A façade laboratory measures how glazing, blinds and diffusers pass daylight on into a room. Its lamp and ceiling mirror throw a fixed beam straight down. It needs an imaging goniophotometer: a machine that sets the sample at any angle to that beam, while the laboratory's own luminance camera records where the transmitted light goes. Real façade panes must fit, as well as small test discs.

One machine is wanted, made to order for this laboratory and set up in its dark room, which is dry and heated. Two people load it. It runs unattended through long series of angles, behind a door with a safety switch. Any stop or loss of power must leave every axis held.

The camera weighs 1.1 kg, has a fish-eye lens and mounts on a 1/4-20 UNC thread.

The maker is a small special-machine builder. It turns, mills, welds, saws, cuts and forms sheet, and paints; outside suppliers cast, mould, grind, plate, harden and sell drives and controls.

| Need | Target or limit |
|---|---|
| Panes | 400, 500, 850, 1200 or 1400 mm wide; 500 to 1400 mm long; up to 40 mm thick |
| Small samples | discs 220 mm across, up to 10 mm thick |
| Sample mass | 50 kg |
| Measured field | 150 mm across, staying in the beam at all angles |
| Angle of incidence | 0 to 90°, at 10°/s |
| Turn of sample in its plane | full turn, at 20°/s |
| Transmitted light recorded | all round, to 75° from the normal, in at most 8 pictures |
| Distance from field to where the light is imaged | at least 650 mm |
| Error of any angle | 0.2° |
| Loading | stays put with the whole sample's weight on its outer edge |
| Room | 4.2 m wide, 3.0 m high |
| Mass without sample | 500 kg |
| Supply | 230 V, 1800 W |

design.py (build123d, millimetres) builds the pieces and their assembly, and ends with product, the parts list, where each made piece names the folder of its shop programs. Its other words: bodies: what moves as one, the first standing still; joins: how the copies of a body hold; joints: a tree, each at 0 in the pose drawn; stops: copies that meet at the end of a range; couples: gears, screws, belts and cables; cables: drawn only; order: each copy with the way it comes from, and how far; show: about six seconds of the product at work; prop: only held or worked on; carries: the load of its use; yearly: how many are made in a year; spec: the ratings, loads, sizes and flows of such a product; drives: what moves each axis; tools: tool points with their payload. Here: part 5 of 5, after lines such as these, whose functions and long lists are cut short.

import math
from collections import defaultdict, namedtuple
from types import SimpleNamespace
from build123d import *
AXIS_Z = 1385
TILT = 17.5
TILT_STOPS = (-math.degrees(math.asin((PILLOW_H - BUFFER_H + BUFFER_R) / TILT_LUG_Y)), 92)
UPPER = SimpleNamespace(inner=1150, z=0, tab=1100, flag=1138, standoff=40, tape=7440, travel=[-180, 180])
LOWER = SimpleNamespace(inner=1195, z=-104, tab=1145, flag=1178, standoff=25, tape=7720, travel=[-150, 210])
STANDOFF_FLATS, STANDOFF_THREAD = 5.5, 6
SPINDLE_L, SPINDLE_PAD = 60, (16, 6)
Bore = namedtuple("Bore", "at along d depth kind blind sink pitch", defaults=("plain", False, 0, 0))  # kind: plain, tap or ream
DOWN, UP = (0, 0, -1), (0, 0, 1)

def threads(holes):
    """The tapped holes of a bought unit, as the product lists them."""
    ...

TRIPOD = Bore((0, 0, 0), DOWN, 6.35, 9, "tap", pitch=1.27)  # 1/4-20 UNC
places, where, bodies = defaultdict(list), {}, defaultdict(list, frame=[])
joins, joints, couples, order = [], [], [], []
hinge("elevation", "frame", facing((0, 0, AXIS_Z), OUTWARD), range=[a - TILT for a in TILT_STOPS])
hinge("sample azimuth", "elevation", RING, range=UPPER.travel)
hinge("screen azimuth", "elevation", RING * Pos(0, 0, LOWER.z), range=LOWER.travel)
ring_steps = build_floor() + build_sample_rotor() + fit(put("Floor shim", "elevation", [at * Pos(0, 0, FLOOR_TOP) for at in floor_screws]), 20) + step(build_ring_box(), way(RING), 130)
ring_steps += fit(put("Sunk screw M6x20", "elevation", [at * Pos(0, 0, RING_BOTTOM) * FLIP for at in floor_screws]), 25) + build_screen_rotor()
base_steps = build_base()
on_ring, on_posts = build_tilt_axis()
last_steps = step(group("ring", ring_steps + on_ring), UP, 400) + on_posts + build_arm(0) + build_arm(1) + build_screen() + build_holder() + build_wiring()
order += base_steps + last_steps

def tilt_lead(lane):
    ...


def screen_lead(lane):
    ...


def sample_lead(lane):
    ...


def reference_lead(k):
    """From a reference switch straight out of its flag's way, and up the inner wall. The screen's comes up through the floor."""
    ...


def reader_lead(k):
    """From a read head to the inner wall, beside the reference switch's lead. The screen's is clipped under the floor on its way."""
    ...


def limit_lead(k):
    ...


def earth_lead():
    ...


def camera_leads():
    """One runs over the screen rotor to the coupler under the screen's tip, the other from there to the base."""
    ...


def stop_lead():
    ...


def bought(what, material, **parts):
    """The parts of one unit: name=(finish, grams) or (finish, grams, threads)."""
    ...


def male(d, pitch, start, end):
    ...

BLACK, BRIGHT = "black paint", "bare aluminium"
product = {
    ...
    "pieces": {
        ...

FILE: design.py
        **bought("shaft circlip DIN 471 12 x 1, groove 11.5 x 1.1", "spring steel", Shaft_circlip=("blackened spring steel", 0.5)),
        **bought("bore circlip DIN 472 32 x 1.2, groove 33.7 x 1.3", "spring steel", Bore_circlip=("blackened spring steel", 2.3)),
        **bought("round drive belt 6 mm, polyurethane with aramid cord, working load 300 N with an overlap splice, cut to about 8500", "polyurethane", Sample_cord=("beige plastic", 290)),
        **bought("round drive belt 6 mm, polyurethane with aramid cord, working load 300 N with an overlap splice, cut to about 9100", "polyurethane", Screen_cord=("beige plastic", 310)),
        **bought("inductive proximity switch 18 x 30 x 10, 24 V, 5 mm, with lead", "PBT", Switch=("black plastic", 15)),

        **bought("inductive safety switch 18 x 30 x 10, 24 V, 5 mm, two safe outputs that are on while it sees metal, flush, for mounting in a row, with lead", "PBT", Limit_switch=("black plastic", 20)),
        **bought(f"magnetic scale tape 5 x 1.3, poles 5 mm, self-adhesive, {UPPER.tape} long", "stainless steel 430", Upper_scale=("stainless steel", 200)),
        **bought(f"magnetic scale tape 5 x 1.3, poles 5 mm, self-adhesive, {LOWER.tape} long", "stainless steel 430", Lower_scale=("stainless steel", 210)),
        **bought("magnetic read head 36 x 10 x 16, 5 V 50 mA, steps of 0.01 mm, gap 0.1 to 2 mm, with lead", "PBT", Read_head=("black plastic", 15)),
        **{f"Standoff {length}": {"bought": f"male-female hexagon standoff M3 x {length} + 6, 5.5 across flats, brass", "material": "brass", "finish": "brass", "grams": grams,
                                  "threads": male(3, 0.5, (0, 0, 0), (0, 0, -STANDOFF_THREAD)) + threads([Bore((0, 0, length), DOWN, 3, STANDOFF_THREAD, "tap")])}
           for length, grams in ((UPPER.standoff, 8.9), (LOWER.standoff, 5.6))},
        **bought("rubber angle 30 x 20 x 5, EPDM 70 Shore A, self-adhesive, 500 long", "rubber EPDM", Bed=("black rubber", 135)),
        **bought("rubber pad 44 x 20 x 3, EPDM 70 Shore A, self-adhesive", "rubber EPDM", Dog_pad=("black rubber", 3)),
        **bought("thrust spindle M8 x 60 with hexagon socket, nylon locking patch and swivel rubber pad 16", "steel", Spindle=("blackened steel", 19, male(8, 1.25, (0, 0, SPINDLE_PAD[1]), (0, 0, SPINDLE_PAD[1] + SPINDLE_L)))),
        **bought("thrust spindle M8 x 60 with hexagon socket, nylon locking patch and swivel rubber pad 16", "rubber NBR", Spindle_pad=("black rubber", 2)),
        **bought("luminance camera, 12 V 6 W, with fish-eye lens", "aluminium", Camera=(BLACK, 1100, threads([TRIPOD]))),
        **bought("tripod screw 1/4-20 UNC x 10", "steel", Tripod_screw=("zinc steel", 5, male(TRIPOD.d, TRIPOD.pitch, (0, 0, 0), (0, 0, -10)))),
        **bought("emergency stop palm button 80 x 80, latching, 2 NC, 240 V 3 A", "ABS", Stop_base=("black plastic", 150), Stop_lid=("yellow plastic", 90), Stop_dome=("red plastic", 80)),
        **bought("cable tie 4.8 x 450, nylon", "PA66", Post_tie=("white plastic", 3)),
        **bought("nylon cable tie, 200 long, 4.8 wide", "PA66", Beam_tie=("white plastic", 1)),
        **bought("stand-off cable holder with tie, for bonding", "PA66", Cable_holder=("white plastic", 4)),
        **bought("tall stand-off cable holder with tie, for bonding", "PA66", Tall_cable_holder=("white plastic", 6)),
        **bought("self-adhesive cable clip for 5 mm", "PA66", Cable_clip=("black plastic", 0.5)),
        **bought("cable clip for 8 mm, for bonding", "PA66", Lead_clip=("black plastic", 0.7)),
        **bought("low cable holder with tie, for bonding", "PA66", Low_cable_holder=("black plastic", 3)),
        **bought("push-in rubber grommet for a hole of 20 in a panel of 8, bore 16", "rubber EPDM", Floor_grommet=("black rubber", 1.9)),
        **bought("push-in rubber grommet for a hole of 12 in a panel of 3, bore 8", "rubber EPDM", Top_grommet=("black rubber", 0.7)),
        **bought("toothed lock washer DIN 6798 A 5.3", "spring steel", Toothed_washer=("zinc steel", 0.2)),
        **bought("crimp ring terminal M5, 4 mm2, for the earth lead", "copper", Earth_terminal=("tin", 2)),
    },
    "bodies": dict(bodies),
    "joins": joins,
    "joints": joints,
    "couples": couples,
    "stops": [{"joint": "elevation", "at": a - TILT, "between": [f"Tilt lug-{k}", f"Buffer-{k}"]} for k, a in enumerate(TILT_STOPS, 1)],
    # The tilt drive gives 0.71 N m/A x 120 x 0.88 = 75 N m an ampere; its amplifier is limited to the gearbox's 300 and 480 N m, and its brake slips at 440.
    # Weight and payload ask 80 N m, which twist the coupling 0.04 degrees; speeding up in 0.3 s asks about 120 more.
    # A ring drive gives 0.52 N m/A x 10 x 0.95 x 21 = 104 N m an ampere. Drawn to 160 N, the cord slips in the pulley's groove from about 230 N m (51 degrees of wrap, friction 0.5),
    # so its amplifier is limited to 220, when the tight side carries 253 N. Each rotor's angle is read from its own scale, and the cord's creep does not count.
    "drives": [
        {"joint": "elevation", "by": ["Tilt motor-1", "Tilt motor rotor-1"], "rated": 300, "peak": 480, "speed": 10, "brake": True},
        {"joint": "sample azimuth", "by": ["Ring motor-1", "Ring motor rotor-1"], "rated": 150, "peak": 220, "speed": 20, "brake": True},
        {"joint": "screen azimuth", "by": ["Ring motor-2", "Ring motor rotor-2"], "rated": 150, "peak": 220, "speed": 20, "brake": True},
    ],
    "tools": [{"on": "Rail-1", "at": [0, 0, AXIS_Z], "payload_kg": 50}],  # both rails carry the sample
    "carries": [{"on": ["Rail-1", "Rail-2"], "newtons": 490}],
    # The leads run on across the floor and up into the control cabinet; here they end at fourteen sockets and an earth stud behind the rear beam
    # 230 V mains, behind a 16 A breaker and a type B residual-current switch in the cabinet, feeds three servo amplifiers.
    # Their current limits: tilt 4.0 A (6.4 A peak), sample and screen 1.45 A each (2.1 A peak). Their speed limits are those of the drives above.
    # 24 V, 5 A from a supply unit feeds the three brakes (0.7 A each, on the amplifiers' brake outputs), four switches (15 mA each) and the safety relay.
    # 12 V, 0.5 A from the computer's camera interface feeds the camera. Each amplifier feeds its encoder with 9 V, 0.1 A, and its read head with 5 V, 50 mA.
    # Sockets 2, 3, 8: power, earth and brake of the tilt, screen and sample motors, 4 x 1.5 + 2 x 0.5 mm2. Sockets 1, 4, 9: their encoders, to the amplifiers' feedback inputs.
    # Sockets 5, 10: the reference switches of screen and sample, to the amplifiers' home inputs. Sockets 6, 11: their read heads, to the second feedback inputs, which close the position loops.
    # Socket 7: the camera. Sockets 12, 13, 14: the two channels each of the two tilt limits and the stop button, to the safety relay, which brakes all drives and then removes their torque.
    # A key switch at the cabinet, while held, bridges the limit that has tripped, and lets the ring be driven away from it at 1 degree a second.
    # The stud takes the cabinet's earth, and a 4 mm2 lead from it earths the ring past its bearings.
    # Cords, pulleys and the gaps at the posts are open: the dark room is the guard, with a door switch in series with the stop button.
    # Once the door has been open, the relay lets the drives start only if the reset button on the room's wall was pressed and the door shut within 20 seconds. The button comes with the cabinet.
    "cables": [*[wire(lane) for wire in (tilt_lead, screen_lead, sample_lead, reference_lead, reader_lead, limit_lead) for lane in (0, 1)], earth_lead(), *camera_leads(), stop_lead()],
    "order": order,
    "show": [
        {"move": {"elevation": -TILT}, "seconds": 0.8},
        {"move": {"screen azimuth": 60}, "seconds": 0.7},
        {"move": {"screen azimuth": 120}, "seconds": 0.7},
        {"move": {"elevation": 45, "sample azimuth": 90}, "seconds": 1.5},
        {"move": {"screen azimuth": 60}, "seconds": 0.7},
        {"move": {"elevation": 65, "sample azimuth": -90, "screen azimuth": -60}, "seconds": 1.5},
        {"move": {"elevation": 0, "sample azimuth": 0, "screen azimuth": 0}, "seconds": 1.5},
    ],
    "spec": {"grams": 390000, "volts": 230, "watts": 1800},
}
